We keep hearing the same thing from contract moulders who run small presses, up to 15 tons: an operator stands there pulling sprues, and the take-out robots on offer are built for bigger machines. I'd like us to make a small air-driven sprue picker, about 300 a year, sold through the machine dealers. Sprues are 4 to 6 mm thick where you'd grab them, weigh up to 0.3 kg with the runner, and take up to 60 N to pull. They sit 40 to 150 mm out from the fixed platen's face. On most machines the platen top is bare and the sprue is 100 to 230 mm below it. Some have a guard rail 100 mm high, with the sprue 100 mm down. The runner can hang 30 mm below the grip. Drop it at least 250 mm to the side, and don't hold the mould open for more than 2 s.

It bolts to the top of the fixed platen: two M10 holes, 70 mm apart, 15 mm back from the mould-side face. There's 1.1 m of headroom. One fitter lifts it on, so 21 kg at most without the hand controller, which is a separate job; just leave a socket. Supply is 0.5 MPa shop air and 200 V AC, rated 17.5 W. It exchanges signals with the press to Euromap 12. If the guard opens or someone hits a stop, the air must go off. A raised arm must stay up without air, and the press must not close on the arm.

Dealers want a price a small shop can sign for without a meeting, so I need it built for about €1,500. We're a machining and sheet-metal shop with two fitters, and there's no money for moulds or casting tools.

---

**What the sprue asks for**

The weight is small: 0.3 kg is 3 N. The 60 N pull sizes the machine, because it acts at the end of a long arm, along the machine axis. The picker must reach 230 mm below the platen top, lift a hanging runner over a 100 mm rail on other presses, and let go 250 mm to the side. Setting-up moves can be done by hand. Only the moves made every shot need air.

**Swing out, not travel out**

A straight traverse needs a rail and a cylinder of at least 250 mm stroke, standing out beside the press. A swing about an axis parallel to the machine axis needs two ball bearings and a 100 mm cylinder, and the arm's own length gives the distance. That serves the €1,500 aim, so I swing.

The axis is 245 mm above the platen. With the shallowest sprue, 100 mm down, the tips are 345 mm below it. Swung out 60° and lowered again, they are 0.866 × 345 − 22.5 ≈ 276 mm from the foot's centre line. A second crank hole gives about 80°.

The cylinder has a 40 mm bore: 551 N on the return at 0.5 MPa. With the arm out, its lever shrinks to 67 mm in the 60° hole and 35 mm in the other, which leaves 37 and 19 N m. Holding the whole arm and sprue, about 1.6 kg, at the tips at full reach would need only 8 N m.

**One long stroke, guided by a pipe**

The arm is a 25 mm bore, 300 mm stroke cylinder. With the body raised and the arm up, the hose tops out at about 0.9 m, so the headroom allows one stage and I avoid a telescopic arm.

Hanging the gripper on the 10 mm piston rod alone fails: 60 N at full reach would bend it about 23 mm, nearly the whole stripping stroke, and nothing would stop it turning. A hardened 16 mm pipe with a 10 mm bore runs beside it, joined at the foot by an end bracket. The pipe bends about 4 mm, and its stress at the lower bush is 60 × 484 / 341 = 85 MPa. Two bronze bushes 51 mm apart guide it; the lower sees 640 N, or 2 MPa on 16 × 20 mm. The gripper's tube and switch lead run inside the pipe.

A clamp block on the pipe sets the depth. It meets a shock absorber, and after 19 of its 20 mm a stop screw, so the absorber never bottoms.

**A short kick strips the sprue**

The arm comes down clear of the sprue, moves 25 mm toward the platen, grips and pulls back. A 25 mm bore cylinder pulls with 206 N against 60 N. The carriage rides on the hollow swing shaft, 25 mm in diameter, and on a 16 mm rod 58 mm above it.

The pull tilts the carriage. At stall, 60 N × 508 mm plus 206 N × 30 mm is 36.7 N m in the upright plane, and 60 N × 35 mm plus 206 N × 47 mm is 11.8 N m sideways. Together they make 38.5 N m, or about 920 N on each of two shaft bushings 42 mm apart. The rear one is a ball bushing, with a static rating of 1,670 N. The front one is a short PTFE-lined bush, because a second ball bushing would lengthen the carriage. The spare 146 N covers a friction of 0.16 in it.

The kick cylinder hangs on a plate that the setter clamps anywhere along 140 mm of shaft, with 25 mm more left free for the kick. With the kick out, the grip plane lies 29 to 169 mm from the platen face.

**Forty newtons from a 16 mm piston**

The piston gives 101 N, of which spring and seal take about 41. Acting directly on the finger tails' 15 mm lever, it would leave 30 × 15 / 46 ≈ 10 N at each tip. A 10° cone between two rollers raises that to about 56 N without friction; I count on 40. Two fingers at 40 N hold 60 N only if the teeth act like a friction of 0.75, so the jaws are cut with V grooves both ways.

A proximity switch sees a land on the piston when a sprue stops it short. On an empty grip the land runs past.

**Body, post and height**

The body slides 150 mm on a 40 mm steel post. At the bottom the tips reach 263 mm below the platen top; at the top they lift 187 mm above it. Two M6 screws close the slit housing on the post. While they are slack, the body hangs on an M8 jack, 1.25 mm a turn, so one person can set it.

The housing is milled 6061. In steel it would weigh about 2.5 kg more and use up the mass allowance. Its 6005 bearings are 58 mm apart; the sprue pull puts 60 × 508 / 58 = 526 N on each, small against some 6.5 kN static.

**Made without tools of its own**

At 300 a year with no money for moulds or dies, most plates and blocks are milled from 6061 stock, pins and sleeve are turned, and the body's shell, cover and sheet brackets are laser-cut and bent. So clamps are plain slits, sheet parts have straight folds, and the post is welded to its foot. Cylinders, valves, bearings, absorber, air unit, clamp levers and power supply are bought.

**Air, leads and stopping**

Four valves work the motions; a fifth feeds and vents them. The solenoids' supply runs through the hand controller's stop, the press's emergency stop and its guard switch, without relying on the control program. If one opens, all cylinders vent. A spring-applied lock in the main cylinder's head holds the arm at the top of its stroke. A relay fed directly by the arm-up or swing-out switch lies in series with the mould-close permit. Alone it would trust single switches, and a welded contact wouldn't show. So its contacts must be force-guided, and a second one must report to an input of the controller, which must see the relay drop out each time the arm is down in the mould, and otherwise withhold the permit. The model has only the one series contact so far.

The kick tubes and gripper lines pass through the swing shaft. The gripper's lead then arcs to the pipe in a conduit, with its air tube tied alongside; the main cylinder's tubes hang in a loop.

**Building and servicing it**

Weld the stand, lower the housing on the post, and fit tray, jack and frame. Hang the swing cylinder, push the shaft through its bearings, then slide on carriage, position plate and end plate. The other two cylinders, pipe and gripper follow, then board, valves, rear cover and air unit. The rod eye's thread trims the arm plumb. The sockets sit on the tray's own panel, so the rear cover comes off with six screws and no leads.

**Check against the brief**

- Presses to 15 tons, M10 holes: met; the foot has 11 mm holes at the given places.
- 0.3 kg: met; 206 N lifts about 16 N.
- 60 N pull: the kick has the force; the jaws' hold and the bush friction are to be tested.
- 4 to 6 mm sprues: met for opening, 18 mm at the tips; switch setting to be tested.
- 40 to 150 mm from the platen: met, 29 to 169 mm.
- 230 mm deep: met, 263 mm.
- Rail of 100 mm with 30 mm of runner: met; the body fully up reaches 113 mm down and clears the rail by 57 mm.
- Drop 250 mm to the side: met, 276 mm at worst, but it takes a second descent.
- Mould open 2 s: to be tested. The moves add up to about 0.9 s, before valve delays and damping.
- Headroom: met, about 0.9 m.
- 21 kg: met, 18.5 kg without the hand controller, which has its 15-pole socket on the tray's panel.
- 0.5 MPa: met; all forces above are at that pressure.
- 200 V, 17.5 W: the power supply takes 200 V; the 17.5 W isn't shown. Six solenoids take 6 W, but the 24 V rail is laid out for 1 A, or 24 W. All loads, hand controller included, are to be added up. Draw to be measured.
- Euromap 12: the 15-pole connector needs an adapter lead; to be tested on a press.
- Air off at a stop: missed; the circuit vents the cylinders, but its chain has one channel, so the safety assessment is still open. It must get a second channel and a second venting valve in series, so that one stuck part can't keep the air on; connector poles and price are to be worked out, and whether the press has a second contact for stop and guard is to be checked.
- Raised arm stays up: missed; the end lock holds it at the top only. Vented in mid-stroke, it sinks slowly. A check valve would hold it, but would also keep pressure on anyone trapped. A spring-applied lock on the piston rod, with a hand release, must replace the end lock; its length and price are to be worked out.
- Press must not close on the arm: missed; the series relay is there for it, but a welded contact wouldn't show. Force-guided contacts and the controller's check of them at every descent into the mould must be added, then tested on a press.
- €1,500: not costed; bought parts, machining and fitting must be priced before release. The swing, hand settings and tool-free parts serve it.
- 300 a year: the processes suit it; fitting time is not yet measured.

Other trade-offs: the second descent adds 1.6 litres of air, about 5 a cycle in all. The full height change takes 120 turns of a spanner. The stop block is a plain round clamp, so the setter must turn it over absorber and screw.

**Still to be drawn**

The model that follows lacks these, and all three hold up its release:

- twofold air cut-off
- force-guided relay contacts, with the report to the controller
- rod lock

design.py (build123d, millimetres) builds the pieces and their assembly, and ends with product, the parts list, where each made piece names the folder of its shop programs. Its other words: bodies: what moves as one, the first standing still; joins: how the copies of a body hold; joints: a tree, each at 0 in the pose drawn; stops: copies that meet at the end of a range; loops: pins that close a linkage; couples: gears, screws, belts and cables; followers: pushed along until they touch; springs: their two ends; cables: drawn only; order: each copy with the way it comes from, and how far; show: about six seconds of the product at work; stands: false if it is held, hung or bolted down; mounted: what a wall, door or bench holds; edge: stands at a table's edge; part_of: the larger machine; yearly: how many are made in a year; spec: the ratings, loads, sizes and flows of such a product; drives: what moves each axis; tools: tool points with their payload. Part 1 of 4:

FILE: design.py
"""Swing-type pneumatic sprue picker for moulding machines of up to 15 tons.

The post stands on the origin and the mould lies toward -Y. Pieces that swing are drawn
with the arm plumb: X across the arm, Y along the rods, Z up the arm, from the swing axis.
"""
from math import acos, asin, atan2, cos, degrees, hypot, radians, sin, sqrt, tan

from build123d import *


# ---------------------------------------------------------------- shop sizes
EDGE = 0.5  # chamfer on edges and lead-in of seats
PLAY = 0.04  # comes off a shaft that runs or slides
PRESS = 0.02  # comes off the seat of a bought bearing or bushing
LIGHT_PRESS = 0.01  # in a small bearing's inner ring, and on a small pin
PITCH = {3: 0.5, 4: 0.7, 5: 0.8, 6: 1.0, 8: 1.25, 10: 1.5, 12: 1.25, 14: 1.5, 16: 1.0}  # M12, M14 and M16 are fine threads
CLEAR = {3: 3.4, 4: 4.5, 5: 5.5, 6: 6.6, 8: 8.5, 10: 11}
WASHER = {5: (5.3, 10, 1), 6: (6.4, 12, 1.6), 8: (8.4, 16, 1.6), 10: (10.5, 20, 2)}  # ISO 7089
SPRING_WASHER = {8: (8.2, 14.8, 2), 10: (10.2, 18.1, 2.2)}  # DIN 127
PORT_D, PORT_PITCH, PORT_DEPTH = 9.7, 0.907, 6  # R1/8

# ---------------------------------------------------------------- stand
FOOT_W, FOOT_FRONT, FOOT_BACK, FOOT_T, FOOT_CORNER = 95, -90, 27, 10, 29
FOOT_BOLTS = [(-35, -75), (35, -75)]
FOOT_SCREW_SEAT = FOOT_T + WASHER[10][2] + SPRING_WASHER[10][2]  # the screws are drawn down to the platen
POST_D, POST_BORE, POST_TOP = 40, 20, 495
POST_SPIGOT_D, POST_SPIGOT_L, FOOT_SOCKET = 30, 8, 30.3
GUSSET_T, GUSSET_LEG, GUSSET_LAND, GUSSET_RELIEF = 6, 56, 2, 5
HEIGHT_TRAVEL = 150
GUIDE_Z, GUIDE_SLOT_W, GUIDE_SLOT_DEPTH = 286, 6.2, 4
JACK_AT, JACK_L, JACK_NUT_H, JACK_PLAY = (-36, 12), 305, 4, 0.2  # the M8 jack on which the body hangs from the post's cap while the clamp is slack
CAP_T, CAP_NOSE_R, CAP_SCREWS, CAP_THREAD = 10, 8, [(-15, 0), (15, 0)], 12

# ---------------------------------------------------------------- body
FRAME_W, FRAME_FRONT, FRAME_BACK, FRAME_BOTTOM, FRAME_TOP = 154, -28, 63, 205, 530
FRAME_T, FRAME_R, FRAME_RELIEF = 4, 4, 2
FRAME_KNEE, FRAME_SLANT = 318, 18  # height and angle of the cut-back rear corner
FRAME_NOTCH = (-25, -15, 216)  # from x, to x, up to z
FRAME_WINDOW = (66, 12, 302, 332)  # from x on the front, to y on the side, from z, to z
VENT_COUNT, VENT_W, VENT_PITCH, VENT_Z, VENT_LEFT, VENT_RIGHT = 7, 1.5, 4.8, 479, -36, -9
KEY_HOLE = 6.5
AXIS_X, AXIS_Z = 40, 245
HOUSING_LEFT, HOUSING_RIGHT, HOUSING_BACK, HOUSING_BOTTOM, HOUSING_TOP = -44, 69, 28, 216, 332
HOUSING_FRONT = FRAME_FRONT + FRAME_T
BOSS_D, BOSS_FRONT, BOSS_HOLE = 56, -42, 56.4
BOSS_RELIEF_H, BOSS_RELIEF_Y = 44, -12  # the frame's hole runs out through the bend
BEARING_D, BEARING_W, BEARING_SHOULDER, BEARING_RELIEF, SHAFT_WAY = 47, 12, 41, 1.5, 28  # 6005
HOUSING_SLIT = 3
CLAMP_SCREWS = [(-26, 226), (-26, 264)]
FRAME_SCREWS, FRAME_SCREW_THREAD = [(30, 296), (58, 284)], 13
GUIDE_SCREW_L, GUIDE_SCREW_SINK = 25, 11
GUIDE_SCREW_SEAT = POST_D / 2 - GUIDE_SLOT_DEPTH + 1 + GUIDE_SCREW_L
COVER_T, COVER_R, COVER_FLANGE, COVER_GAP, COVER_TAIL, COVER_TAB_Z = 1.5, 1.5, 30, 0.4, 40, 286
COVER_W, COVER_TOP = FRAME_W - 2 * FRAME_T - 2 * COVER_GAP, FRAME_TOP - FRAME_T - 0.5
COVER_SCREW_Y, COVER_SCREW_Z = 42, (295, 324, 497)
COVER_WINDOW_X, COVER_WINDOW_Z = (-50, 56), (340, 396)  # round the sockets
CLINCH_HOLE, STANDOFF_HOLE, STANDOFF_L = 5.4, 4.2, 8
TRAY_T, TRAY_R, TRAY_GAP, TRAY_CORNER, TRAY_TOP = 1.5, 1.5, 0.5, 3, 402  # floor and socket panel of the electrics' bay
TRAY_SCREWS, TRAY_THREAD, TRAY_GROMMET, TRAY_EARTH = [(30, 16), (58, -12)], 8, (54, 42), (-46, 46)
CARRIER_T, CARRIER_R, CARRIER_Y, CARRIER_FLANGE_RIGHT, CARRIER_FLANGE_BACK = 2, 2, 21, 28, 52  # hangs the board from the roof
CARRIER_SCREWS = [(-44, 44), (18, 44)]
BOARD_W, BOARD_H, BOARD_T, BOARD_R, BOARD_X, BOARD_Z, BOARD_INSET = 116, 104, 1.6, 2, 4, 466, 5
BOARD_HOLES = [(sx * (BOARD_W / 2 - BOARD_INSET), sz * (BOARD_H / 2 - BOARD_INSET)) for sx in (-1, 1) for sz in (-1, 1)]
BOARD_PLUGS = {"valves": (40, 32), "swing in": (25, 42), "swing out": (13, 42), "arm up": (-2, 42), "sprue": (-19, 42),
               "supply": (-44, 32), "pendant": (-8, -43), "machine": (26, -43)}
PANEL_Z = 368  # sockets on the tray's panel
INLET_X, INLET_CUTOUT, INLET_SCREWS = -22, (27.5, 47.5), 40  # IEC 60320 C14 module
SOCKET_X, SOCKET_CUTOUT, SOCKET_SCREWS = (45, 20), (11, 27), 33.3  # pendant, machine: D-sub shell size A, 15 poles
SOCKET_THREAD, JACK_SCREW_L = 3.5, 5
SUPPLY_SIZE, SUPPLY_Y, SUPPLY_Z, SUPPLY_SCREWS = (28, 51, 78), 6, 374, 55
EARTH_Y, EARTH_Z = 6, 462  # the frame's earth stud
LUG_SHEET, TOOTH_WASHER = 0.8, (4.3, 8, 0.5)  # ring terminal; DIN 6798, pressed flat
GROMMET_AT, GROMMET_HOLE, GROMMET_BORE = (48, 47), 22, 17
CLIP_AT, CLIP_BORE, CLIP_SCREW_Y = (-88, -18, 516), 14, 0

# ---------------------------------------------------------------- air unit and valves
FILTER_X, FILTER_Y, FILTER_TOP, FILTER_BODY, FILTER_PORT = 116, 40, 404, 40, -26
FILTER_NECK, FILTER_THREAD, GAUGE_W, GAUGE_L, GAUGE_Z, BOWL_TURN = 26, 9, 26, 15, -28, -5
BRACKET_T, BRACKET_R, BRACKET_LEG, BRACKET_FRONT, BRACKET_BACK, BRACKET_NOSE = 2, 2, 24, 8, 66, 19
BRACKET_SCREW_Y, BRACKET_SCREW_Z, BRACKET_NECK, BRACKET_HOLE = (19, 56), 419, 8, FILTER_NECK + 0.5
MANIFOLD_LEFT, MANIFOLD_RIGHT, MANIFOLD_FRONT, MANIFOLD_BACK, MANIFOLD_H = -75, 65, -22, 27, 35
MANIFOLD_SCREWS = [(-66, -8), (-66, 20), (56, -8), (36, 20)]
VALVE_W, VALVE_PITCH, VALVE_FIRST, VALVE_SEAT, VALVE_H, VALVE_PORT_H = 15, 15.5, -38.5, 13, 23, 10
VALVE_PORTS, VALVE_SCREWS = (-6, 10), [(-3.5, -17), (3.5, 21)]
VALVE_X = {name: VALVE_FIRST + i * VALVE_PITCH for i, name in enumerate(("dump", "arm", "swing", "gripper", "kick"))}  # the stations
SUPPLY_PORT, PILOT_PORT, VALVE_PLUG, SILENCER_AT = (-60, 4), (-53, -10), (45, 8), (57, 18)

# ---------------------------------------------------------------- swing
SWING_POSE, SWING_ANGLE = 36, 60
SHAFT_D, SHAFT_BORE, ROD_D, ROD_PITCH = 25, 17, 16, 58
PLATE_Y, PLATE_T = -80, 10
PLATE_LOW, PLATE_HIGH = -20, 78  # all plates on the rods
PLATE_LEFT, PLATE_SHOULDER, PLATE_TIP, PLATE_TIP_R, PLATE_CORNERS = -27, 62, 102, 25, (3, 21)
CRANK_R, CRANK_LEAD = 115, 18.5  # pin hole for 60 degrees
SHORT_CRANK_R, LOCK_HOLE = 94, (45, 40)  # pin hole for 80 degrees; plain hole for tying the arm in transport
ROD_SOCKET, PAD_T, PAD_R = 10, 5, 13  # the guide rod's socket, and the pad behind the plate that holds it
HUB_L, HUB_LEFT, HUB_RIGHT, HUB_HIGH, HUB_CORNER = 23, -22, 30, 18, 8  # the plate's clamp hub on the shaft
HUB_RELIEF, HUB_SLIT, HUB_SCREW = (16, 18), 3, 21  # the cut that frees its jaws from the pad
KEY_W, KEYWAY_FLOOR, KEYWAY_TOP, PLATE_KEY_L, END_KEY_L = 6, 10, 16.2, 16, 8  # DIN 6885 keys 6 x 6; the ways from the shaft's axis
END_Y, END_T, END_LEFT, END_RIGHT, END_CORNER = -331, 10, -16, 24, 10
ROD_RECESS = 1
SHAFT_SEAT_Y, SHAFT_BACK = -46, HOUSING_BACK + 5
CIRCLIP_GROOVE_D, CIRCLIP_GROOVE_W = 23.9, 1.3  # DIN 471 for 25
SPACER_D = 32
PIVOT_X, PIVOT_Z, CYLINDER_Y = 47, 513, -52
PIN_D, PIN_BORE, PIN_L = 12, 8.2, 20
STUD_BOSS_D, STUD_SPIGOT_D, STUD_SPIGOT_L, CRANK_COLLAR_D = 20, 11, 3.5, 18
EYE_R, EYE_T, EYE_BORE, EYE_NECK_W, EYE_NECK, EYE_LUG_W, EYE_LUG, EYE_FILLET = 22, 20, 32, 18, 33, 36, 26, 4.5
EYE_COLLAR_W, EYE_COLLAR_Z = 22, 25  # its underside slopes at 45 degrees for the cutter
EYE_SLIT, EYE_SCREW, EYE_SCREW_SEAT, EYE_SCREW_SINK, EYE_THREAD = 1.6, -20.5, 13, 7.5, 13.5
SWING_BORE, SWING_BARREL_D, SWING_COVER_D, SWING_NOSE_D, SWING_ROD_D = 40, 41.6, 43.5, 34, 14
SWING_STEPS = (14, 30, 165, 181, 196)  # from the pivot: head cover, barrel, rod cover, nose, end
SWING_SWITCHES, SWING_SWITCH_TURN = (48, 147), 215  # over the piston at each end of its stroke

# ---------------------------------------------------------------- kick
POSITION_Y, POSITION_T, POSITION_RIGHT = -279, 16, 33
POSITION_HEEL, POSITION_LUG_RIGHT, POSITION_LUG_LOW, POSITION_FILLET = 6, 14, -40, 7
POSITION_SLIT, POSITION_SCREW = 3, -30
POSITION_LEFT, POSITION_BULGE, POSITION_RECESS_D, POSITION_RECESS = -22, (14, 30), 35, 7.5  # room for the carriage's nose
KICK_Z, KICK_STROKE, KICK_SCREW_Y = 30, 25, 6
SLIM_BORE, SLIM_BARREL_D, SLIM_HEAD_D, SLIM_HEAD_L, SLIM_ROD_D, SLIM_DEAD = 25, 26.4, 28.5, 16, 10, 75
BLOCK_T, BLOCK_W, BLOCK_L, BLOCK_SCREWS, BLOCK_SCREW_Z, BLOCK_PORT_Z, BLOCK_SINK = 28, 40, 28, 14, 9, 17, 6
CARRIAGE_Y, CARRIAGE_L, CARRIAGE_LEFT, CARRIAGE_RIGHT, CARRIAGE_LOW, CARRIAGE_DECK = -262, 59, -55, 27, -24, 47
LUG_Y, LUG_T, LUG_LEFT, LUG_CORNERS, LUG_RELIEF = -238, 23, -18, (12, 14), 36
# The arm's tilting moment goes into a ball bushing at the back of the carriage and a plain bush in its nose, 42 apart
BALL_BUSH_D, BALL_BUSH_L = 35, 40  # KH2540
NOSE_D, NOSE_L, NOSE_BUSH_D, NOSE_BUSH_L = 34, 8, 28, 10  # ISO 3547
SMALL_BUSH_D, SMALL_BUSH_L, SMALL_BUSH_GROOVE, BUSH_RING_T = 28, 37, 26.6, 1.5  # LM16UU
PIPE_BUSH_D, PIPE_BUSH_L = 22, 20  # ISO 2795, one at each end of the bore
ANGLE_LEG_T, ANGLE_T, ANGLE_HALF, ANGLE_TIP, ANGLE_TIP_HALF, ANGLE_SCREWS = 6, 6, 20, 60, 10, 13
ANGLE_SCREW_Y = LUG_Y + 11
BUFFER_D, BUFFER_T, COLLAR_T, ROD_NUT_H = 22, 3, 9, 5
COLLAR_GROOVE_D, COLLAR_GROOVES = 21, [(2.5, 3.6), (5.4, 6.5)]
M5_THREAD = 10

# ---------------------------------------------------------------- arm
ARM_Y, PIPE_X, ARM_STROKE, ARM_POSE = -242, -35, 300, 25
MAIN_X, MAIN_Z = CARRIAGE_LEFT - BLOCK_T / 2, -6
MAIN_SWITCH_Z, MAIN_SWITCH_TURN = 337, 205  # over the piston when the arm is up
LOCK_D, LOCK_REACH, LOCK_TURN = 14, 28, 120  # the end lock on the main cylinder's head
PIPE_D, PIPE_BORE, PIPE_TOP = 16, 10, 405
ABSORBER_X, ABSORBER_Y, ABSORBER_TOP, ABSORBER_L, ABSORBER_STROKE = -30, -216.5, 73, 65, 20
ABSORBER_D, ABSORBER_CAP_L, ABSORBER_CAP_TOP, ABSORBER_THREAD = 14, 11, 107, 22
STOP_Z, STOP_T, STOP_R, STOP_TAIL, STOP_SCREW, STOP_SLIT = 363, 22, 12.5, 31, 19, 1.6
ANVIL_AT, ANVIL_L, ANVIL_THREAD, ABSORBER_RESERVE = (-45, -225), 50, 18, 1  # the screw on which the stop block lands before the absorber bottoms
SLEEVE_D, SLEEVE_L, SLEEVE_MOUTH = 24, 28, 14.5
SLEEVE_RELIEF_D, SLEEVE_RELIEF_W, PIPE_GROOVE_D, PIPE_GROOVE_W = 16.4, 4, 14.4, 3.4  # reliefs of the M16 x 1 thread by which the sleeve is screwed on the pipe
PIPE_FLAT_W, FLAT_DEPTH = 6, 0.6  # under the set screw, which takes the down stop's pull
SLEEVE_LIP_D, SLEEVE_LIP_T = 9.5, 2  # tightens on the pipe's end and keeps the leads off its edge
HEAD_TOP, HEAD_LOW, HEAD_ARM_T, HEAD_W, HEAD_DEPTH, HEAD_ARM_END = -50, -79, 12, 44, 34, -48
HEAD_SOCKET, HEAD_SET_SCREW, LEAD_WAY_Z, LEAD_WAY_D = 14, -57, -70.5, 10  # the socket and the way for the leads
STRIP_THREAD, FLANGE_THREAD = 8, 10.5
STRIP_T, STRIP_R, STRIP_H, STRIP_Z, STRIP_SIDE, STRIP_BACK, STRIP_SCREWS = 3, 3, 16, -70, 26, 21, 15
STRIP_TAB_W, STRIP_TAB_TOP, STRIP_TAB_SCREW, SINK_D = 12, -54, -59, 2.24 * 3  # ISO 10642 M3: its head is flush, to pass the position plate
TERMINAL_Y, TERMINAL_PITCH = 9, 8

# ---------------------------------------------------------------- gripper, from its flange face
GRIP_W, GRIP_DEPTH, GRIP_L, TONGUE_L = 27, 20, 77, 10
FLANGE_W, FLANGE_DEPTH, FLANGE_T, FLANGE_SCREWS = 46, 24, 16, 18
LEDGE_END, LEDGE_T, LEDGE_HOLE = 42, 6, (34, 5)  # the switch lead is tied here
GRIP_BORE, WEDGE_D, WEDGE_WAY = 16, 10, 10.2
GRIP_BORE_CUT = GRIP_BORE + 0.03  # the hard anodising, on which piston and seal run, closes it to 16 H7
GRIP_BORE_L, SPRING_ROOM_D, SPRING_FLOOR = 47.4, 14, 75  # the step at the bore's end stops the piston
SEAL_SEAT_D, SEAL_SEAT_DEPTH = 21, 1.15  # O-ring 18 x 1.5
GRIP_MOUTH_D, GRIP_MOUTH_L = 17.5, 8  # takes the piston seal past the air passage
GRIP_PORT_Y, GRIP_PORT_Z, GRIP_PORT_THREAD, GRIP_PASSAGE, GRIP_PASSAGE_L = -6.5, -5.5, 6, 2.5, 22
SENSOR_Z, SENSOR_D, SENSOR_L, SENSOR_WINDOW, SENSOR_SCREW_Z = -39, 3, 5, 5.5, -50  # the switch slides 1 each way on its screw
FINGER_W, FINGER_ROOM = 12, 12.4
CHEEK_T, CHEEK_L, CHEEK_R, CHEEK_SCREWS = 3, 40, 5, (9.5, -82)
REAR_CHEEK_T = 4  # tapped
FINGER_X, FINGER_Z, FINGER_BOSS_R, FINGER_PIN_D = 8, -108, 4.5, 5
FINGER_TIP, FINGER_TIP_T, FINGER_ROOT, FINGER_WAIST = (1, -46), 2.8, -14, (2.5, -17)
TOOTH_PITCH, TOOTH_DEPTH, TOOTH_ROWS = 2, 0.8, 7  # teeth between V grooves along and across the jaw
ROLLER_AT, ROLLER_D, ROLLER_W, ROLLER_PIN, FORK_W, FORK_FLOOR = (-3.5, 15), 6, 5, 3, 5.2, 7
ROLLER_PIN_HOLE = ROLLER_PIN - LIGHT_PRESS  # the support plates shut the pin in as well
FINGER_SPRING_Z, FINGER_POCKET_D, FINGER_POCKET_DEPTH = -9, 4.5, 4
WEDGE_ANGLE, WEDGE_TIP_R = 10, 1  # the cone runs on 2.6 past the piston's stop
PISTON_NOSE_D, PISTON_STEPS, PISTON_GROOVE = 8, (9, 18, 24, 31), (12, 12, 15)  # groove for a lip seal 16 x 12 x 2.5
PISTON_NOSE_R, PISTON_NECK_R, PISTON_GROOVE_R = 0.8, 1.5, 0.5  # roots of the shoulders
STEM_RELIEF_D, STEM_RELIEF_W = 8.8, 2  # lets the wheel run out at the stem's root
RETURN_SPRING = dict(wire=1.1, outer=13, active_coils=15, free_length=86, fitted_length=SPRING_FLOOR - PISTON_STEPS[-1])
FINGER_SPRING = dict(wire=0.45, outer=4, active_coils=10, free_length=18, fitted_length=2 * (FINGER_X - FINGER_BOSS_R + FINGER_POCKET_DEPTH))

# ---------------------------------------------------------------- worked out
CRANK = (CRANK_R * cos(radians(CRANK_LEAD)), CRANK_R * sin(radians(CRANK_LEAD)))
SHORT_CRANK = (SHORT_CRANK_R * cos(radians(CRANK_LEAD)), SHORT_CRANK_R * sin(radians(CRANK_LEAD)))


def crank_at(swing):
    """The crank pin's x and z when the arm is swung out by that angle."""
    return AXIS_X + CRANK_R * cos(radians(CRANK_LEAD - swing)), AXIS_Z + CRANK_R * sin(radians(CRANK_LEAD - swing))


def pin_distance(swing):
    x, z = crank_at(swing)
    return hypot(x - PIVOT_X, z - PIVOT_Z)


SWING_LENGTH = pin_distance(SWING_POSE)
SWING_OUT, SWING_STROKE = SWING_LENGTH - pin_distance(0), pin_distance(SWING_ANGLE) - pin_distance(0)
CYLINDER_LEAN = degrees(atan2(crank_at(SWING_POSE)[0] - PIVOT_X, PIVOT_Z - crank_at(SWING_POSE)[1]))
WEDGE_SLOPE = tan(radians(WEDGE_ANGLE))
ROLLER_X, ROLLER_Z = FINGER_X + ROLLER_AT[0], FINGER_Z + ROLLER_AT[1]
WEDGE_TIP = ROLLER_Z - (ROLLER_X - ROLLER_D / 2 / cos(radians(WEDGE_ANGLE)) - WEDGE_TIP_R) / WEDGE_SLOPE
WEDGE_ROOT = WEDGE_TIP + ((WEDGE_D - PLAY) / 2 - WEDGE_TIP_R) / WEDGE_SLOPE
GRIP_STROKE = GRIP_BORE_L - PISTON_STEPS[-1]
ROLLER_ARM, ROLLER_LEAN = hypot(*ROLLER_AT), degrees(atan2(ROLLER_AT[0], ROLLER_AT[1])) - WEDGE_ANGLE
FINGER_TURN = degrees(asin(sin(radians(ROLLER_LEAN)) + GRIP_STROKE * sin(radians(WEDGE_ANGLE)) / ROLLER_ARM)) - ROLLER_LEAN  # leaves 0.2 between the tips
ANVIL_TOP = ABSORBER_CAP_TOP - ABSORBER_STROKE + ABSORBER_RESERVE
ANGLE_Y = LUG_Y + LUG_T
KICK_X, KICK_Y = POSITION_RIGHT + BLOCK_T / 2, POSITION_Y + KICK_SCREW_Y + BLOCK_SCREW_Z
KICK_TIP = ANGLE_Y + ANGLE_T + ROD_NUT_H + EDGE
MAIN_TIP = HEAD_TOP - HEAD_ARM_T - 6
PIPE_LOW = HEAD_TOP - HEAD_SOCKET

XP, XN, YP, YN, ZP, ZN = (1, 0, 0), (-1, 0, 0), (0, 1, 0), (0, -1, 0), (0, 0, 1), (0, 0, -1)
UP, DOWN = (Align.CENTER, Align.CENTER, Align.MIN), (Align.CENTER, Align.CENTER, Align.MAX)


# ================================================================ features
def on(point, out, across=None):
    """A place on a face, with Z out of it."""
    return Plane(origin=point, z_dir=out, x_dir=across or (YP if out[0] else XP)).location


def front(y):
    return Plane.XZ.offset(-y)


def side(x):
    return Plane.YZ.offset(x)


def block(x, y, z, mode=Mode.ADD):
    """A box between pairs of coordinates."""
    with Locations((min(x), min(y), min(z))):
        Box(abs(x[1] - x[0]), abs(y[1] - y[0]), abs(z[1] - z[0]), align=Align.MIN, mode=mode)


def boss(d, height, out, *points):
    with Locations(*[on(p, out) for p in points]):
        Cylinder(d / 2, height, align=UP)


def drill(d, depth, out, *points):
    with Locations(*[on(p, out) for p in points]):
        Cylinder(d / 2, depth, align=DOWN, mode=Mode.SUBTRACT)


def lead_in(d, out, *points):
    with Locations(*[on(p, out) for p in points]):
        Cone(d / 2 - EDGE, d / 2 + EDGE, 2 * EDGE, align=DOWN, mode=Mode.SUBTRACT)


def seat(d, depth, out, *points, through=False):
    """An H7 bore with its lead-in, at both ends if it goes through."""
    drill(d, depth, out, *points)
    lead_in(d, out, *points)
    if through:
        lead_in(d, tuple(-v for v in out), *[Vector(p) - Vector(out) * depth for p in points])


def tap(d, depth, out, *points):
    """A blind thread, drilled two pitches deeper."""
    drill(d, depth, out, *points)
    drill(round(d - PITCH[d], 1), depth + 2 * PITCH[d], out, *points)


def hexagon(across_flats, z0, z1, mode=Mode.ADD, at=Plane.XY):
    with BuildSketch(at.offset(z0)) as flats:
        RegularPolygon(across_flats / 2, 6, major_radius=False)
    extrude(flats.sketch, amount=z1 - z0, mode=mode)


def turned(profile, mode=Mode.ADD):
    """Revolves a half section of (diameter, z) points about Z."""
    with BuildSketch(Plane.XZ) as half:
        Polygon(*counterclockwise([(d / 2, z) for d, z in profile]), align=None)
    revolve(half.sketch, Axis.Z, mode=mode)


def counterclockwise(points):
    area = sum(a[0] * b[1] - b[0] * a[1] for a, b in zip(points, points[1:] + points[:1]))
    return points if area > 0 else points[::-1]


def ring(bore, outside, z0, z1, edge=0.0):
    """Half section of a ring, with chamfers outside."""
    if not edge:
        return [(bore, z0), (outside, z0), (outside, z1), (bore, z1)]
    return [(bore, z0), (outside - 2 * edge, z0), (outside, z0 + edge), (outside, z1 - edge), (outside - 2 * edge, z1), (bore, z1)]


def tangent(point, centre, radius, hand):
    """Where a line from a point touches a circle; hand is 1 or -1."""
    reach = Vector(*point) - Vector(*centre)
    touch = Vector(*centre) + reach.normalized().rotate(Axis.Z, hand * degrees(acos(radius / reach.length))) * radius
    return touch.X, touch.Y


def belt(a, a_r, b, b_r):
    """Two circles and what lies between their tangents."""
    a, b = Vector(*a), Vector(*b)
    outs = [(b - a).normalized().rotate(Axis.Z, hand * degrees(acos((a_r - b_r) / (b - a).length))) for hand in (-1, 1)]
    Polygon(a + outs[0] * a_r, b + outs[0] * b_r, b + outs[1] * b_r, a + outs[1] * a_r, align=None)
    for centre, radius in ((a, a_r), (b, b_r)):
        with Locations(centre):
            Circle(radius)


def rims(part, axis):
    """The outer edges of a plate's two faces."""
    faces = part.faces().sort_by(axis)
    return faces[0].outer_wire().edges() + faces[-1].outer_wire().edges()


def nearest(sketch, *points):
    return [sketch.vertices().sort_by_distance((*p, 0))[0] for p in points]


# ================================================================ stand
def make_foot():
    half = FOOT_W / 2
    with BuildPart() as foot:
        with BuildSketch() as plan:
            Polygon((-half, FOOT_FRONT), (half, FOOT_FRONT), (half, FOOT_BACK - FOOT_CORNER), (half - FOOT_CORNER, FOOT_BACK),
                    (FOOT_CORNER - half, FOOT_BACK), (-half, FOOT_BACK - FOOT_CORNER), align=None)
            fillet(plan.vertices(), 1.5)
            Circle(FOOT_SOCKET / 2, mode=Mode.SUBTRACT)
            with Locations(*FOOT_BOLTS):
                Circle(CLEAR[10] / 2, mode=Mode.SUBTRACT)
        extrude(amount=FOOT_T)
    return foot.part


POST_PROFILE = [(POST_BORE, FOOT_T - POST_SPIGOT_L), (POST_SPIGOT_D - 2, FOOT_T - POST_SPIGOT_L), (POST_SPIGOT_D, FOOT_T - POST_SPIGOT_L + 1),
                (POST_SPIGOT_D, FOOT_T), (POST_D - PLAY, FOOT_T), (POST_D - PLAY, POST_TOP - 1), (POST_D - PLAY - 2, POST_TOP), (POST_BORE, POST_TOP)]


def make_post():
    with BuildPart() as post:
        turned(POST_PROFILE)
        with BuildSketch(side(POST_D / 2)):  # guide slot, whose ends stop the height
            with Locations((0, GUIDE_Z + HEIGHT_TRAVEL / 2)):
                SlotOverall(HEIGHT_TRAVEL + 6, GUIDE_SLOT_W, rotation=90)
        extrude(amount=-GUIDE_SLOT_DEPTH, mode=Mode.SUBTRACT)
        tap(5, CAP_THREAD, ZP, *[(x, y, POST_TOP) for x, y in CAP_SCREWS])
    return post.part


def make_post_cap():
    """The nut of the height jack."""
    with BuildPart() as cap:
        with BuildSketch():
            belt((0, 0), POST_D / 2, JACK_AT, CAP_NOSE_R)
        extrude(amount=CAP_T)
        drill(CLEAR[5], CAP_T, ZN, *[(x, y, 0) for x, y in CAP_SCREWS])
        drill(8, CAP_T, ZN, (*JACK_AT, 0))
    return cap.part


def make_gusset():
    with BuildPart() as gusset:
        with BuildSketch():
            Polygon((GUSSET_RELIEF, 0), (GUSSET_LEG, 0), (GUSSET_LEG, GUSSET_LAND), (GUSSET_LAND, GUSSET_LEG), (0, GUSSET_LEG), (0, GUSSET_RELIEF), align=None)
        extrude(amount=GUSSET_T)
    return gusset.part


# ================================================================ body
def make_swing_housing():
    with BuildPart() as housing:
        block((HOUSING_LEFT, HOUSING_RIGHT), (HOUSING_FRONT, HOUSING_BACK), (HOUSING_BOTTOM, HOUSING_TOP))
        boss(BOSS_D, HOUSING_FRONT - BOSS_FRONT, YN, (AXIS_X, HOUSING_FRONT, AXIS_Z))
        chamfer(housing.faces().sort_by(Axis.Y)[0].edges(), EDGE)
        drill(BEARING_SHOULDER, BEARING_W + BEARING_RELIEF, YN, (AXIS_X, BOSS_FRONT, AXIS_Z))
        drill(BEARING_SHOULDER, BEARING_W + BEARING_RELIEF, YP, (AXIS_X, HOUSING_BACK, AXIS_Z))
        drill(SHAFT_WAY, HOUSING_BACK - BOSS_FRONT, YN, (AXIS_X, BOSS_FRONT, AXIS_Z))
        seat(BEARING_D - PRESS, BEARING_W, YN, (AXIS_X, BOSS_FRONT, AXIS_Z))
        seat(BEARING_D - PRESS, BEARING_W, YP, (AXIS_X, HOUSING_BACK, AXIS_Z))
        seat(POST_D, HOUSING_TOP - HOUSING_BOTTOM, ZN, (0, 0, HOUSING_BOTTOM))
        drill(CLEAR[6], -HOUSING_FRONT, YN, *[(x, HOUSING_FRONT, z) for x, z in CLAMP_SCREWS])
        drill(6, HOUSING_BACK, YP, *[(x, HOUSING_BACK, z) for x, z in CLAMP_SCREWS])
        block((HOUSING_LEFT, 0), (-HOUSING_SLIT / 2, HOUSING_SLIT / 2), (HOUSING_BOTTOM, HOUSING_TOP), Mode.SUBTRACT)
        tap(6, FRAME_SCREW_THREAD, YN, *[(x, HOUSING_FRONT, z) for x, z in FRAME_SCREWS])
        drill(GUIDE_SCREW_SINK, HOUSING_RIGHT - GUIDE_SCREW_SEAT, XP, (HOUSING_RIGHT, 0, GUIDE_Z))
        drill(6, GUIDE_SCREW_SEAT, XP, (GUIDE_SCREW_SEAT, 0, GUIDE_Z))
        drill(CLEAR[8], HOUSING_TOP - HOUSING_BOTTOM, ZP, (*JACK_AT, HOUSING_TOP))
        tap(4, TRAY_THREAD, ZP, *[(x, y, HOUSING_TOP) for x, y in TRAY_SCREWS])
    return housing.part


FRAME_OUT_R = FRAME_R + FRAME_T
FRAME_FOOT_Y = FRAME_BACK - (FRAME_KNEE - FRAME_BOTTOM) * tan(radians(FRAME_SLANT))
FRAME_TOP_HALF = FRAME_W / 2 - FRAME_T - 0.5
VENTS = [VENT_Z + i * VENT_PITCH for i in range(VENT_COUNT)]
FRAME_FRONT_HOLES = [(x, z, CLEAR[6]) for x, z in CLAMP_SCREWS + FRAME_SCREWS] + [(AXIS_X, AXIS_Z, BOSS_HOLE)]
FRAME_RIGHT_HOLES = [(COVER_SCREW_Y, z, CLEAR[4]) for z in COVER_SCREW_Z] + [(0, GUIDE_Z, KEY_HOLE)]
FRAME_LEFT_HOLES = ([(COVER_SCREW_Y, z, CLEAR[4]) for z in COVER_SCREW_Z]
                    + [(SUPPLY_Y, SUPPLY_Z + s * SUPPLY_SCREWS / 2, CLEAR[3]) for s in (-1, 1)] + [(EARTH_Y, EARTH_Z, CLEAR[4])])
FRAME_ROOF_HOLES = [(x, y, CLEAR[4]) for x, y in CARRIER_SCREWS] + [(*GROMMET_AT, GROMMET_HOLE)]
FRAME_THREADS = ([((FRAME_W / 2, y, BRACKET_SCREW_Z), XP) for y in BRACKET_SCREW_Y] + [((-FRAME_W / 2, CLIP_SCREW_Y, CLIP_AT[2]), XN)]
                 + [((x, y, FRAME_TOP), ZP) for x, y in MANIFOLD_SCREWS])


def make_frame():
    half, flat_y = FRAME_W / 2, FRAME_FRONT + FRAME_OUT_R + FRAME_RELIEF
    bend_top, bend_half = FRAME_TOP - FRAME_OUT_R - FRAME_RELIEF, half - FRAME_OUT_R - FRAME_RELIEF
    with BuildPart() as frame:
        with BuildSketch(Plane.XY.offset(FRAME_BOTTOM)) as channel:
            with Locations((0, FRAME_FRONT)):
                Rectangle(FRAME_W, FRAME_BACK - FRAME_FRONT, align=(Align.CENTER, Align.MIN))
            with Locations((0, HOUSING_FRONT)):
                Rectangle(FRAME_W - 2 * FRAME_T, FRAME_BACK - FRAME_FRONT, align=(Align.CENTER, Align.MIN), mode=Mode.SUBTRACT)
            fillet(channel.vertices().group_by(Axis.Y)[1], FRAME_R)
            fillet(channel.vertices().group_by(Axis.Y)[0], FRAME_OUT_R)
        extrude(amount=FRAME_TOP - FRAME_BOTTOM)
        block((FRAME_OUT_R - half, half - FRAME_OUT_R), (FRAME_FRONT, HOUSING_FRONT), (bend_top, FRAME_TOP), Mode.SUBTRACT)
        with BuildSketch(side(-bend_half)) as roof:
            Polygon((FRAME_FRONT, bend_top), (HOUSING_FRONT, bend_top), (HOUSING_FRONT, FRAME_TOP - FRAME_T), (flat_y, FRAME_TOP - FRAME_T),
                    (flat_y, FRAME_TOP), (FRAME_FRONT, FRAME_TOP), align=None)
            fillet(nearest(roof, (HOUSING_FRONT, FRAME_TOP - FRAME_T)), FRAME_R)
            fillet(nearest(roof, (FRAME_FRONT, FRAME_TOP)), FRAME_OUT_R)
        extrude(amount=2 * bend_half)
        block((-FRAME_TOP_HALF, FRAME_TOP_HALF), (flat_y, FRAME_BACK), (FRAME_TOP - FRAME_T, FRAME_TOP))
        with BuildSketch(Plane.YZ):
            Polygon((FRAME_FOOT_Y, FRAME_BOTTOM), (FRAME_BACK, FRAME_BOTTOM), (FRAME_BACK, FRAME_KNEE), align=None)
        extrude(amount=half, both=True, mode=Mode.SUBTRACT)
        block(FRAME_NOTCH[:2], (FRAME_FRONT, HOUSING_FRONT), (FRAME_BOTTOM, FRAME_NOTCH[2]), Mode.SUBTRACT)
        block((FRAME_WINDOW[0], half), (FRAME_FRONT, FRAME_WINDOW[1]), FRAME_WINDOW[2:], Mode.SUBTRACT)
        block((AXIS_X, half), (FRAME_FRONT, BOSS_RELIEF_Y), (AXIS_Z - BOSS_RELIEF_H / 2, AXIS_Z + BOSS_RELIEF_H / 2), Mode.SUBTRACT)
        with BuildSketch(front(FRAME_FRONT)):
            with Locations(*[((VENT_LEFT + VENT_RIGHT) / 2, z) for z in VENTS]):
                SlotOverall(VENT_RIGHT - VENT_LEFT, VENT_W)
        extrude(amount=-FRAME_T, mode=Mode.SUBTRACT)
        for x, z, d in FRAME_FRONT_HOLES + [(PIVOT_X, PIVOT_Z, STUD_SPIGOT_D)]:
            drill(d, FRAME_T, YN, (x, FRAME_FRONT, z))
        for y, z, d in FRAME_RIGHT_HOLES:
            drill(d, FRAME_T, XP, (half, y, z))
        for y, z, d in FRAME_LEFT_HOLES:
            drill(d, FRAME_T, XN, (-half, y, z))
        for point, out in FRAME_THREADS:
            drill(4, FRAME_T, out, point)
        for x, y, d in FRAME_ROOF_HOLES:
            drill(d, FRAME_T, ZP, (x, y, FRAME_TOP))
    return frame.part


COVER_OUT_R = COVER_R + COVER_T
COVER_TAIL_HALF, COVER_BEND_LOW, COVER_TAB_Y = COVER_W / 2 - COVER_OUT_R - 2, FRAME_KNEE + 6, FRAME_BACK - 12


def make_rear_cover():
    half, inner, lip = COVER_W / 2, FRAME_BACK - COVER_T, FRAME_BACK - COVER_FLANGE
    slant = Vector(0, -COVER_TAIL).rotate(Axis.Z, -FRAME_SLANT)
    knee, inner_knee = Vector(FRAME_BACK, FRAME_KNEE), Vector(inner, FRAME_KNEE + COVER_T * tan(radians(FRAME_SLANT / 2)))
    thickness = Vector(-COVER_T, 0).rotate(Axis.Z, -FRAME_SLANT)
    with BuildPart() as cover:
        with BuildSketch(Plane.XY.offset(COVER_BEND_LOW)) as channel:
            with Locations((0, lip)):
                Rectangle(COVER_W, COVER_FLANGE, align=(Align.CENTER, Align.MIN))
                Rectangle(COVER_W - 2 * COVER_T, COVER_FLANGE - COVER_T, align=(Align.CENTER, Align.MIN), mode=Mode.SUBTRACT)
            fillet(channel.vertices().group_by(Axis.Y)[1], COVER_R)
            fillet(channel.vertices().group_by(Axis.Y)[-1], COVER_OUT_R)
        extrude(amount=COVER_TOP - COVER_BEND_LOW)
        with BuildSketch(side(-COVER_TAIL_HALF)) as tail:
            Polygon(knee + slant, knee, (FRAME_BACK, COVER_BEND_LOW), (inner, COVER_BEND_LOW), inner_knee, knee + slant + thickness, align=None)
            fillet(nearest(tail, (inner_knee.X, inner_knee.Y)), COVER_R)
            fillet(nearest(tail, (knee.X, knee.Y)), COVER_OUT_R)
        extrude(amount=2 * COVER_TAIL_HALF)
        for s, out in ((-1, XN), (1, XP)):
            block((s * half, s * (half - COVER_T)), (lip, COVER_TAB_Y), (COVER_TAB_Z, COVER_BEND_LOW))
            drill(CLINCH_HOLE, COVER_T, out, *[(s * half, COVER_SCREW_Y, z) for z in COVER_SCREW_Z])
        block(COVER_WINDOW_X, (inner, FRAME_BACK), COVER_WINDOW_Z, Mode.SUBTRACT)
    return cover.part


PANEL_Y, TRAY_FLOOR = FRAME_BACK - COVER_T - TRAY_GAP, HOUSING_TOP + TRAY_T
TRAY_FRONT, TRAY_STEP = HOUSING_FRONT + TRAY_GAP, FRAME_BACK - COVER_FLANGE - TRAY_GAP
TRAY_HALF, PANEL_HALF = FRAME_W / 2 - FRAME_T - TRAY_GAP, COVER_W / 2 - COVER_T - COVER_R - TRAY_GAP
TRAY_OUTLINE = [(TRAY_HALF, TRAY_STEP), (-TRAY_HALF, TRAY_STEP), (-TRAY_HALF, TRAY_FRONT + TRAY_CORNER), (TRAY_CORNER - TRAY_HALF, TRAY_FRONT),
                (TRAY_HALF - TRAY_CORNER, TRAY_FRONT), (TRAY_HALF, TRAY_FRONT + TRAY_CORNER)]
TRAY_HOLES = [(0, 0, POST_D + 1), (*JACK_AT, WASHER[8][1] + 1), (*TRAY_GROMMET, GROMMET_HOLE)] + [(x, y, CLEAR[4]) for x, y in TRAY_SCREWS + [TRAY_EARTH]]
INLET_HOLES = [(INLET_X + s * INLET_SCREWS / 2, PANEL_Z) for s in (-1, 1)]
SOCKET_HOLES = [(x, PANEL_Z + s * SOCKET_SCREWS / 2) for x in SOCKET_X for s in (-1, 1)]
PANEL_HOLE, PANEL_WINDOWS = 3.2, [(INLET_X, *INLET_CUTOUT)] + [(x, *SOCKET_CUTOUT) for x in SOCKET_X]


def make_tray():
    """Shuts the electrics' bay from below, and keeps the sockets in place when the cover is off."""
    inner = PANEL_Y - TRAY_T
    with BuildPart() as tray:
        with BuildSketch(side(-PANEL_HALF)) as angle:
            Polygon((TRAY_STEP, HOUSING_TOP), (PANEL_Y, HOUSING_TOP), (PANEL_Y, TRAY_TOP), (inner, TRAY_TOP), (inner, TRAY_FLOOR), (TRAY_STEP, TRAY_FLOOR), align=None)
            fillet(nearest(angle, (inner, TRAY_FLOOR)), TRAY_R)
            fillet(nearest(angle, (PANEL_Y, HOUSING_TOP)), TRAY_R + TRAY_T)
        extrude(amount=2 * PANEL_HALF)
        with BuildSketch(Plane.XY.offset(HOUSING_TOP)):
            Polygon(*TRAY_OUTLINE, align=None)
        extrude(amount=TRAY_T)
        for x, y, d in TRAY_HOLES:
            drill(d, TRAY_T, ZP, (x, y, TRAY_FLOOR))
        drill(PANEL_HOLE, TRAY_T, YP, *[(x, PANEL_Y, z) for x, z in INLET_HOLES + SOCKET_HOLES])
        with BuildSketch(front(PANEL_Y)):
            for x, width, height in PANEL_WINDOWS:
                with Locations((x, PANEL_Z)):
                    RectangleRounded(width, height, 1)
        extrude(amount=TRAY_T, mode=Mode.SUBTRACT)
    return tray.part


CARRIER_TOP, CARRIER_X, CARRIER_Z = FRAME_TOP - FRAME_T, [BOARD_X + s * BOARD_W / 2 for s in (-1, 1)], [BOARD_Z + s * BOARD_H / 2 for s in (-1, 1)]
STANDOFFS = [(BOARD_X + x, BOARD_Z + z) for x, z in BOARD_HOLES]


def make_board_carrier():
    back, under = CARRIER_Y + CARRIER_T, CARRIER_TOP - CARRIER_T
    with BuildPart() as carrier:
        with BuildSketch(side(CARRIER_X[0])) as angle:
            Polygon((CARRIER_Y, CARRIER_Z[1]), (back, CARRIER_Z[1]), (back, under), (CARRIER_FLANGE_BACK, under), (CARRIER_FLANGE_BACK, CARRIER_TOP),
                    (CARRIER_Y, CARRIER_TOP), align=None)
            fillet(nearest(angle, (back, under)), CARRIER_R)
            fillet(nearest(angle, (CARRIER_Y, CARRIER_TOP)), CARRIER_R + CARRIER_T)
        extrude(amount=CARRIER_FLANGE_RIGHT - CARRIER_X[0])
        block(CARRIER_X, (CARRIER_Y, back), CARRIER_Z)
        drill(STANDOFF_HOLE, CARRIER_T, YP, *[(x, back, z) for x, z in STANDOFFS])
        drill(CLINCH_HOLE, CARRIER_T, ZP, *[(x, y, CARRIER_TOP) for x, y in CARRIER_SCREWS])
    return carrier.part


BRACKET_REACH = FILTER_X - FRAME_W / 2


def make_filter_bracket():
    """From the wall, at the height of the regulator's shoulder."""
    out_r = BRACKET_R + BRACKET_T
    with BuildPart() as bracket:
        with BuildSketch(front(FILTER_Y - BRACKET_NOSE)) as angle:
            Polygon((0, 0), (BRACKET_REACH, 0), (BRACKET_REACH, BRACKET_T), (BRACKET_T, BRACKET_T), (BRACKET_T, BRACKET_LEG), (0, BRACKET_LEG), align=None)
            fillet(nearest(angle, (BRACKET_T, BRACKET_T)), BRACKET_R)
            fillet(nearest(angle, (0, 0)), out_r)
        extrude(amount=-2 * BRACKET_NOSE)
        block((0, BRACKET_T), (BRACKET_FRONT, BRACKET_BACK), (BRACKET_NECK, BRACKET_LEG))
        boss(2 * BRACKET_NOSE, BRACKET_T, ZP, (BRACKET_REACH, FILTER_Y, 0))
        drill(BRACKET_HOLE, BRACKET_T, ZN, (BRACKET_REACH, FILTER_Y, 0))
        drill(CLEAR[4], BRACKET_T, XN, *[(0, y, BRACKET_SCREW_Z - FILTER_TOP) for y in BRACKET_SCREW_Y])
    return bracket.part


def make_control_board():
    with BuildPart() as board:
        with BuildSketch():
            RectangleRounded(BOARD_W, BOARD_H, BOARD_R)
            with Locations(*BOARD_HOLES):
                Circle(1.6, mode=Mode.SUBTRACT)
        extrude(amount=BOARD_T)
    return board.part


# ================================================================ swing
SHAFT_FRONT = END_Y + ROD_RECESS
SHAFT_PROFILE = [(SHAFT_BORE + 2, SHAFT_FRONT), (SHAFT_D - PLAY - 1, SHAFT_FRONT), (SHAFT_D - PLAY, SHAFT_FRONT + EDGE), (SHAFT_D - PLAY, SHAFT_SEAT_Y),
                 (SHAFT_D, SHAFT_SEAT_Y), (SHAFT_D, HOUSING_BACK), (CIRCLIP_GROOVE_D, HOUSING_BACK), (CIRCLIP_GROOVE_D, HOUSING_BACK + CIRCLIP_GROOVE_W),
                 (SHAFT_D, HOUSING_BACK + CIRCLIP_GROOVE_W), (SHAFT_D, SHAFT_BACK - 1), (SHAFT_D - 2, SHAFT_BACK), (SHAFT_BORE + 2, SHAFT_BACK),
                 (SHAFT_BORE, SHAFT_BACK - 1), (SHAFT_BORE, SHAFT_FRONT + 1)]
PLATE_KEY_Y, END_KEY_Y = PLATE_Y + 1 + PLATE_KEY_L / 2, END_Y + END_T / 2
SHAFT_KEYWAYS = [(-1, [PLATE_KEY_Y + s * (PLATE_KEY_L - KEY_W) / 2 for s in (-1, 1)]), (1, [SHAFT_FRONT - KEY_W, END_KEY_Y + END_KEY_L / 2])]  # side, centres of the ends


def make_swing_shaft():
    """The lower rod; Z runs along the machine. Tubes and a lead pass through it."""
    with BuildPart() as shaft:
        turned(SHAFT_PROFILE)
        for s, (z0, z1) in SHAFT_KEYWAYS:
            with BuildSketch(side(s * KEYWAY_FLOOR)):
                with Locations((0, (z0 + z1) / 2)):
                    SlotCenterToCenter(z1 - z0, KEY_W, rotation=90)
            extrude(amount=s * KEY_W, mode=Mode.SUBTRACT)
    return shaft.part


ROD_BACK, ROD_THREAD = PLATE_Y + ROD_SOCKET, 18
ROD_PROFILE = ring(0, ROD_D - PLAY, SHAFT_FRONT, ROD_BACK, EDGE)


def make_guide_rod():
    with BuildPart() as rod:
        turned(ROD_PROFILE)
        tap(8, ROD_THREAD, ZP, (0, 0, ROD_BACK))
    return rod.part


PLATE_CORNER_SUM = PLATE_LEFT + PLATE_LOW + PLATE_CORNERS[1]
HUB_FOOT = [(HUB_LEFT, PLATE_CORNER_SUM - HUB_LEFT), (PLATE_CORNER_SUM - PLATE_LOW, PLATE_LOW), (HUB_RIGHT, PLATE_LOW), (HUB_RIGHT, HUB_HIGH)]
HUB_BACK = PLATE_T + HUB_L
HUB_SCREW_Y = (HUB_RELIEF[1] + HUB_BACK) / 2

def make_swing_plate():
    middle, (small, large) = ROD_PITCH / 2, PLATE_CORNERS
    upper, lower = (tangent((PLATE_SHOULDER, z), (PLATE_TIP, middle), PLATE_TIP_R, hand) for z, hand in ((PLATE_HIGH, -1), (PLATE_LOW, 1)))
    shoulder = (HUB_LEFT, HUB_HIGH - HUB_CORNER)
    pad_right, pad_left = (tangent(point, (0, ROD_PITCH), PAD_R, hand) for point, hand in ((HUB_FOOT[-1], 1), (shoulder, -1)))
    with BuildPart() as plate:
        with BuildSketch(front(0)):
            with BuildLine():
                Polyline(upper, (PLATE_SHOULDER, PLATE_HIGH), (PLATE_LEFT + small, PLATE_HIGH), (PLATE_LEFT, PLATE_HIGH - small),
                         (PLATE_LEFT, PLATE_LOW + large), (PLATE_LEFT + large, PLATE_LOW), (PLATE_SHOULDER, PLATE_LOW), lower)
                ThreePointArc(lower, (PLATE_TIP + PLATE_TIP_R, middle), upper)
            make_face()
        extrude(amount=PLATE_T, dir=YP)
        chamfer(plate.faces().sort_by(Axis.Y)[0].edges(), EDGE)
        with BuildSketch(front(PLATE_T)):
            with BuildLine():
                Polyline(pad_left, shoulder, *HUB_FOOT, pad_right)
                ThreePointArc(pad_right, (0, ROD_PITCH + PAD_R), pad_left)
            make_face()
        extrude(amount=PAD_T, dir=YP)
        with BuildSketch(front(PLATE_T)):
            Polygon(*HUB_FOOT, (HUB_LEFT + HUB_CORNER, HUB_HIGH), shoulder, align=None)
        extrude(amount=HUB_L, dir=YP)
        seat(SHAFT_D, HUB_BACK, YN, (0, 0, 0), through=True)
        seat(ROD_D, ROD_SOCKET, YN, (0, 0, ROD_PITCH))
        drill(CLEAR[8], PLATE_T + PAD_T, YN, *[(x, 0, z) for x, z in (CRANK, SHORT_CRANK, LOCK_HOLE, (0, ROD_PITCH))])
        block((-KEYWAY_TOP, 0), (0, HUB_BACK), (-KEY_W / 2, KEY_W / 2), Mode.SUBTRACT)
        drill(CLEAR[8], -PLATE_LOW, ZN, (HUB_SCREW, HUB_SCREW_Y, PLATE_LOW))
        drill(8, HUB_HIGH, ZP, (HUB_SCREW, HUB_SCREW_Y, HUB_HIGH))
        block((0, HUB_RIGHT), HUB_RELIEF, (PLATE_LOW, HUB_HIGH), Mode.SUBTRACT)
        block((0, HUB_RIGHT), (HUB_RELIEF[0], HUB_BACK), (-HUB_SLIT / 2, HUB_SLIT / 2), Mode.SUBTRACT)
    return plate.part


def make_end_plate():
    with BuildPart() as plate:
        with BuildSketch(front(0)) as outline:
            with Locations((END_LEFT, PLATE_LOW)):
                Rectangle(END_RIGHT - END_LEFT, PLATE_HIGH - PLATE_LOW, align=Align.MIN)
            chamfer(outline.vertices(), END_CORNER)
        extrude(amount=END_T, dir=YP)
        chamfer(rims(plate, Axis.Y), EDGE)
        seat(SHAFT_D, END_T, YN, (0, 0, 0), through=True)
        seat(ROD_D, END_T, YN, (0, 0, ROD_PITCH / 2), (0, 0, ROD_PITCH), through=True)
        block((0, KEYWAY_TOP), (0, END_T), (-KEY_W / 2, KEY_W / 2), Mode.SUBTRACT)
        drill(6, END_RIGHT, XP, (END_RIGHT, END_T / 2, 0), (END_RIGHT, END_T / 2, ROD_PITCH))
    return plate.part


SPACER_PROFILE = ring(SHAFT_D + 0.2, SPACER_D, 0, BOSS_FRONT - PLATE_Y - HUB_BACK, EDGE)
STUD_BOSS_L = FRAME_FRONT - CYLINDER_Y - PIN_L / 2 - 0.2
STUD_PROFILE = [(PIN_BORE, -STUD_SPIGOT_L), (STUD_SPIGOT_D - PLAY - 1, -STUD_SPIGOT_L), (STUD_SPIGOT_D - PLAY, EDGE - STUD_SPIGOT_L), (STUD_SPIGOT_D - PLAY, 0), (STUD_BOSS_D - 1, 0),
                (STUD_BOSS_D, EDGE), (STUD_BOSS_D, STUD_BOSS_L - EDGE), (STUD_BOSS_D - 1, STUD_BOSS_L), (PIN_D - PLAY, STUD_BOSS_L),
                (PIN_D - PLAY, STUD_BOSS_L + PIN_L + 0.4 - EDGE), (PIN_D - PLAY - 1, STUD_BOSS_L + PIN_L + 0.4), (PIN_BORE, STUD_BOSS_L + PIN_L + 0.4)]
CRANK_COLLAR_L = CYLINDER_Y - EYE_T / 2 - PLATE_Y - PLATE_T
CRANK_PIN_D, CRANK_PIN_L = PIN_D + LIGHT_PRESS, CRANK_COLLAR_L + EYE_T  # collar and washer clamp the inner rings
CRANK_PIN_PROFILE = [(PIN_BORE, 0), (CRANK_COLLAR_D - 1, 0), (CRANK_COLLAR_D, EDGE), (CRANK_COLLAR_D, CRANK_COLLAR_L - EDGE), (CRANK_COLLAR_D - 1, CRANK_COLLAR_L),
                     (CRANK_PIN_D, CRANK_COLLAR_L), (CRANK_PIN_D, CRANK_PIN_L - EDGE), (CRANK_PIN_D - 1, CRANK_PIN_L), (PIN_BORE, CRANK_PIN_L)]


def make_shaft_spacer():
    with BuildPart() as spacer:
        turned(SPACER_PROFILE)
    return spacer.part


def make_pivot_stud():
    with BuildPart() as stud:
        turned(STUD_PROFILE)
    return stud.part


def make_crank_pin():
    with BuildPart() as pin:
        turned(CRANK_PIN_PROFILE)
    return pin.part


def make_rod_eye():
    """Z points up the piston rod. The pinch screw closes the eye on two 6201 bearings."""
    neck_root = sqrt(EYE_R ** 2 - (EYE_NECK_W / 2) ** 2)
    lug_root = -sqrt(EYE_R ** 2 - (EYE_LUG_W / 2) ** 2)
    neck = [(EYE_NECK_W / 2, 0), (EYE_NECK_W / 2, EYE_COLLAR_Z), (EYE_COLLAR_W / 2, EYE_COLLAR_Z + (EYE_COLLAR_W - EYE_NECK_W) / 2), (EYE_COLLAR_W / 2, EYE_NECK)]
    with BuildPart() as eye:
        with BuildSketch(front(-EYE_T / 2)) as outline:
            Circle(EYE_R)
            Polygon(*neck, *[(-x, z) for x, z in neck[::-1]], align=None)
            Rectangle(EYE_LUG_W, EYE_LUG, align=(Align.CENTER, Align.MAX))
            fillet(nearest(outline, *[(s * x / 2, z) for s in (-1, 1) for x, z in ((EYE_NECK_W, neck_root), (EYE_NECK_W, EYE_COLLAR_Z), (EYE_LUG_W, lug_root))]), EYE_FILLET)
        extrude(amount=EYE_T, dir=YP)
        seat(EYE_BORE, EYE_T, YN, (0, -EYE_T / 2, 0), through=True)
        drill(12, EYE_NECK, ZP, (0, 0, EYE_NECK))
        drill(EYE_SCREW_SINK, EYE_LUG_W / 2 - EYE_SCREW_SEAT, XP, (EYE_LUG_W / 2, 0, EYE_SCREW))
        drill(CLEAR[4], EYE_LUG_W / 2, XP, (EYE_LUG_W / 2, 0, EYE_SCREW))
        tap(4, EYE_THREAD, XP, (0, 0, EYE_SCREW))
        block((-EYE_SLIT / 2, EYE_SLIT / 2), (-EYE_T, EYE_T), (-EYE_LUG, 0), Mode.SUBTRACT)
    return eye.part


# ================================================================ kick
def make_position_plate():
    throat = (POSITION_LUG_RIGHT, POSITION_HEEL - POSITION_RIGHT + POSITION_LUG_RIGHT)
    with BuildPart() as plate:
        with BuildSketch(front(0)) as outline:
            Polygon((POSITION_LEFT, POSITION_LUG_LOW), (POSITION_LUG_RIGHT, POSITION_LUG_LOW), throat, (POSITION_RIGHT, POSITION_HEEL),
                    (POSITION_RIGHT, PLATE_HIGH - END_CORNER), (POSITION_RIGHT - END_CORNER, PLATE_HIGH), (END_LEFT + END_CORNER, PLATE_HIGH),
                    (END_LEFT, PLATE_HIGH - END_CORNER), (END_LEFT, POSITION_BULGE[1]), (POSITION_LEFT, POSITION_BULGE[0]), align=None)
            fillet(nearest(outline, throat, (END_LEFT, POSITION_BULGE[1])), POSITION_FILLET)
        extrude(amount=POSITION_T, dir=YP)
        chamfer(rims(plate, Axis.Y), EDGE)
        seat(POSITION_RECESS_D, POSITION_RECESS, YP, (0, POSITION_T, 0))
        seat(SHAFT_D, POSITION_T - POSITION_RECESS, YN, (0, 0, 0), through=True)
        seat(ROD_D, POSITION_T, YN, (0, 0, ROD_PITCH / 2), (0, 0, ROD_PITCH), through=True)
        drill(CLEAR[6], POSITION_LUG_RIGHT, XP, (POSITION_LUG_RIGHT, POSITION_T / 2, POSITION_SCREW))
        drill(6, -POSITION_LEFT, XN, (POSITION_LEFT, POSITION_T / 2, POSITION_SCREW))
        block((-POSITION_SLIT / 2, POSITION_SLIT / 2), (0, POSITION_T), (POSITION_LUG_LOW, ROD_PITCH / 2), Mode.SUBTRACT)
        tap(5, M5_THREAD, XP, *[(POSITION_RIGHT, KICK_SCREW_Y, KICK_Z + s * BLOCK_SCREWS) for s in (-1, 1)])
    return plate.part
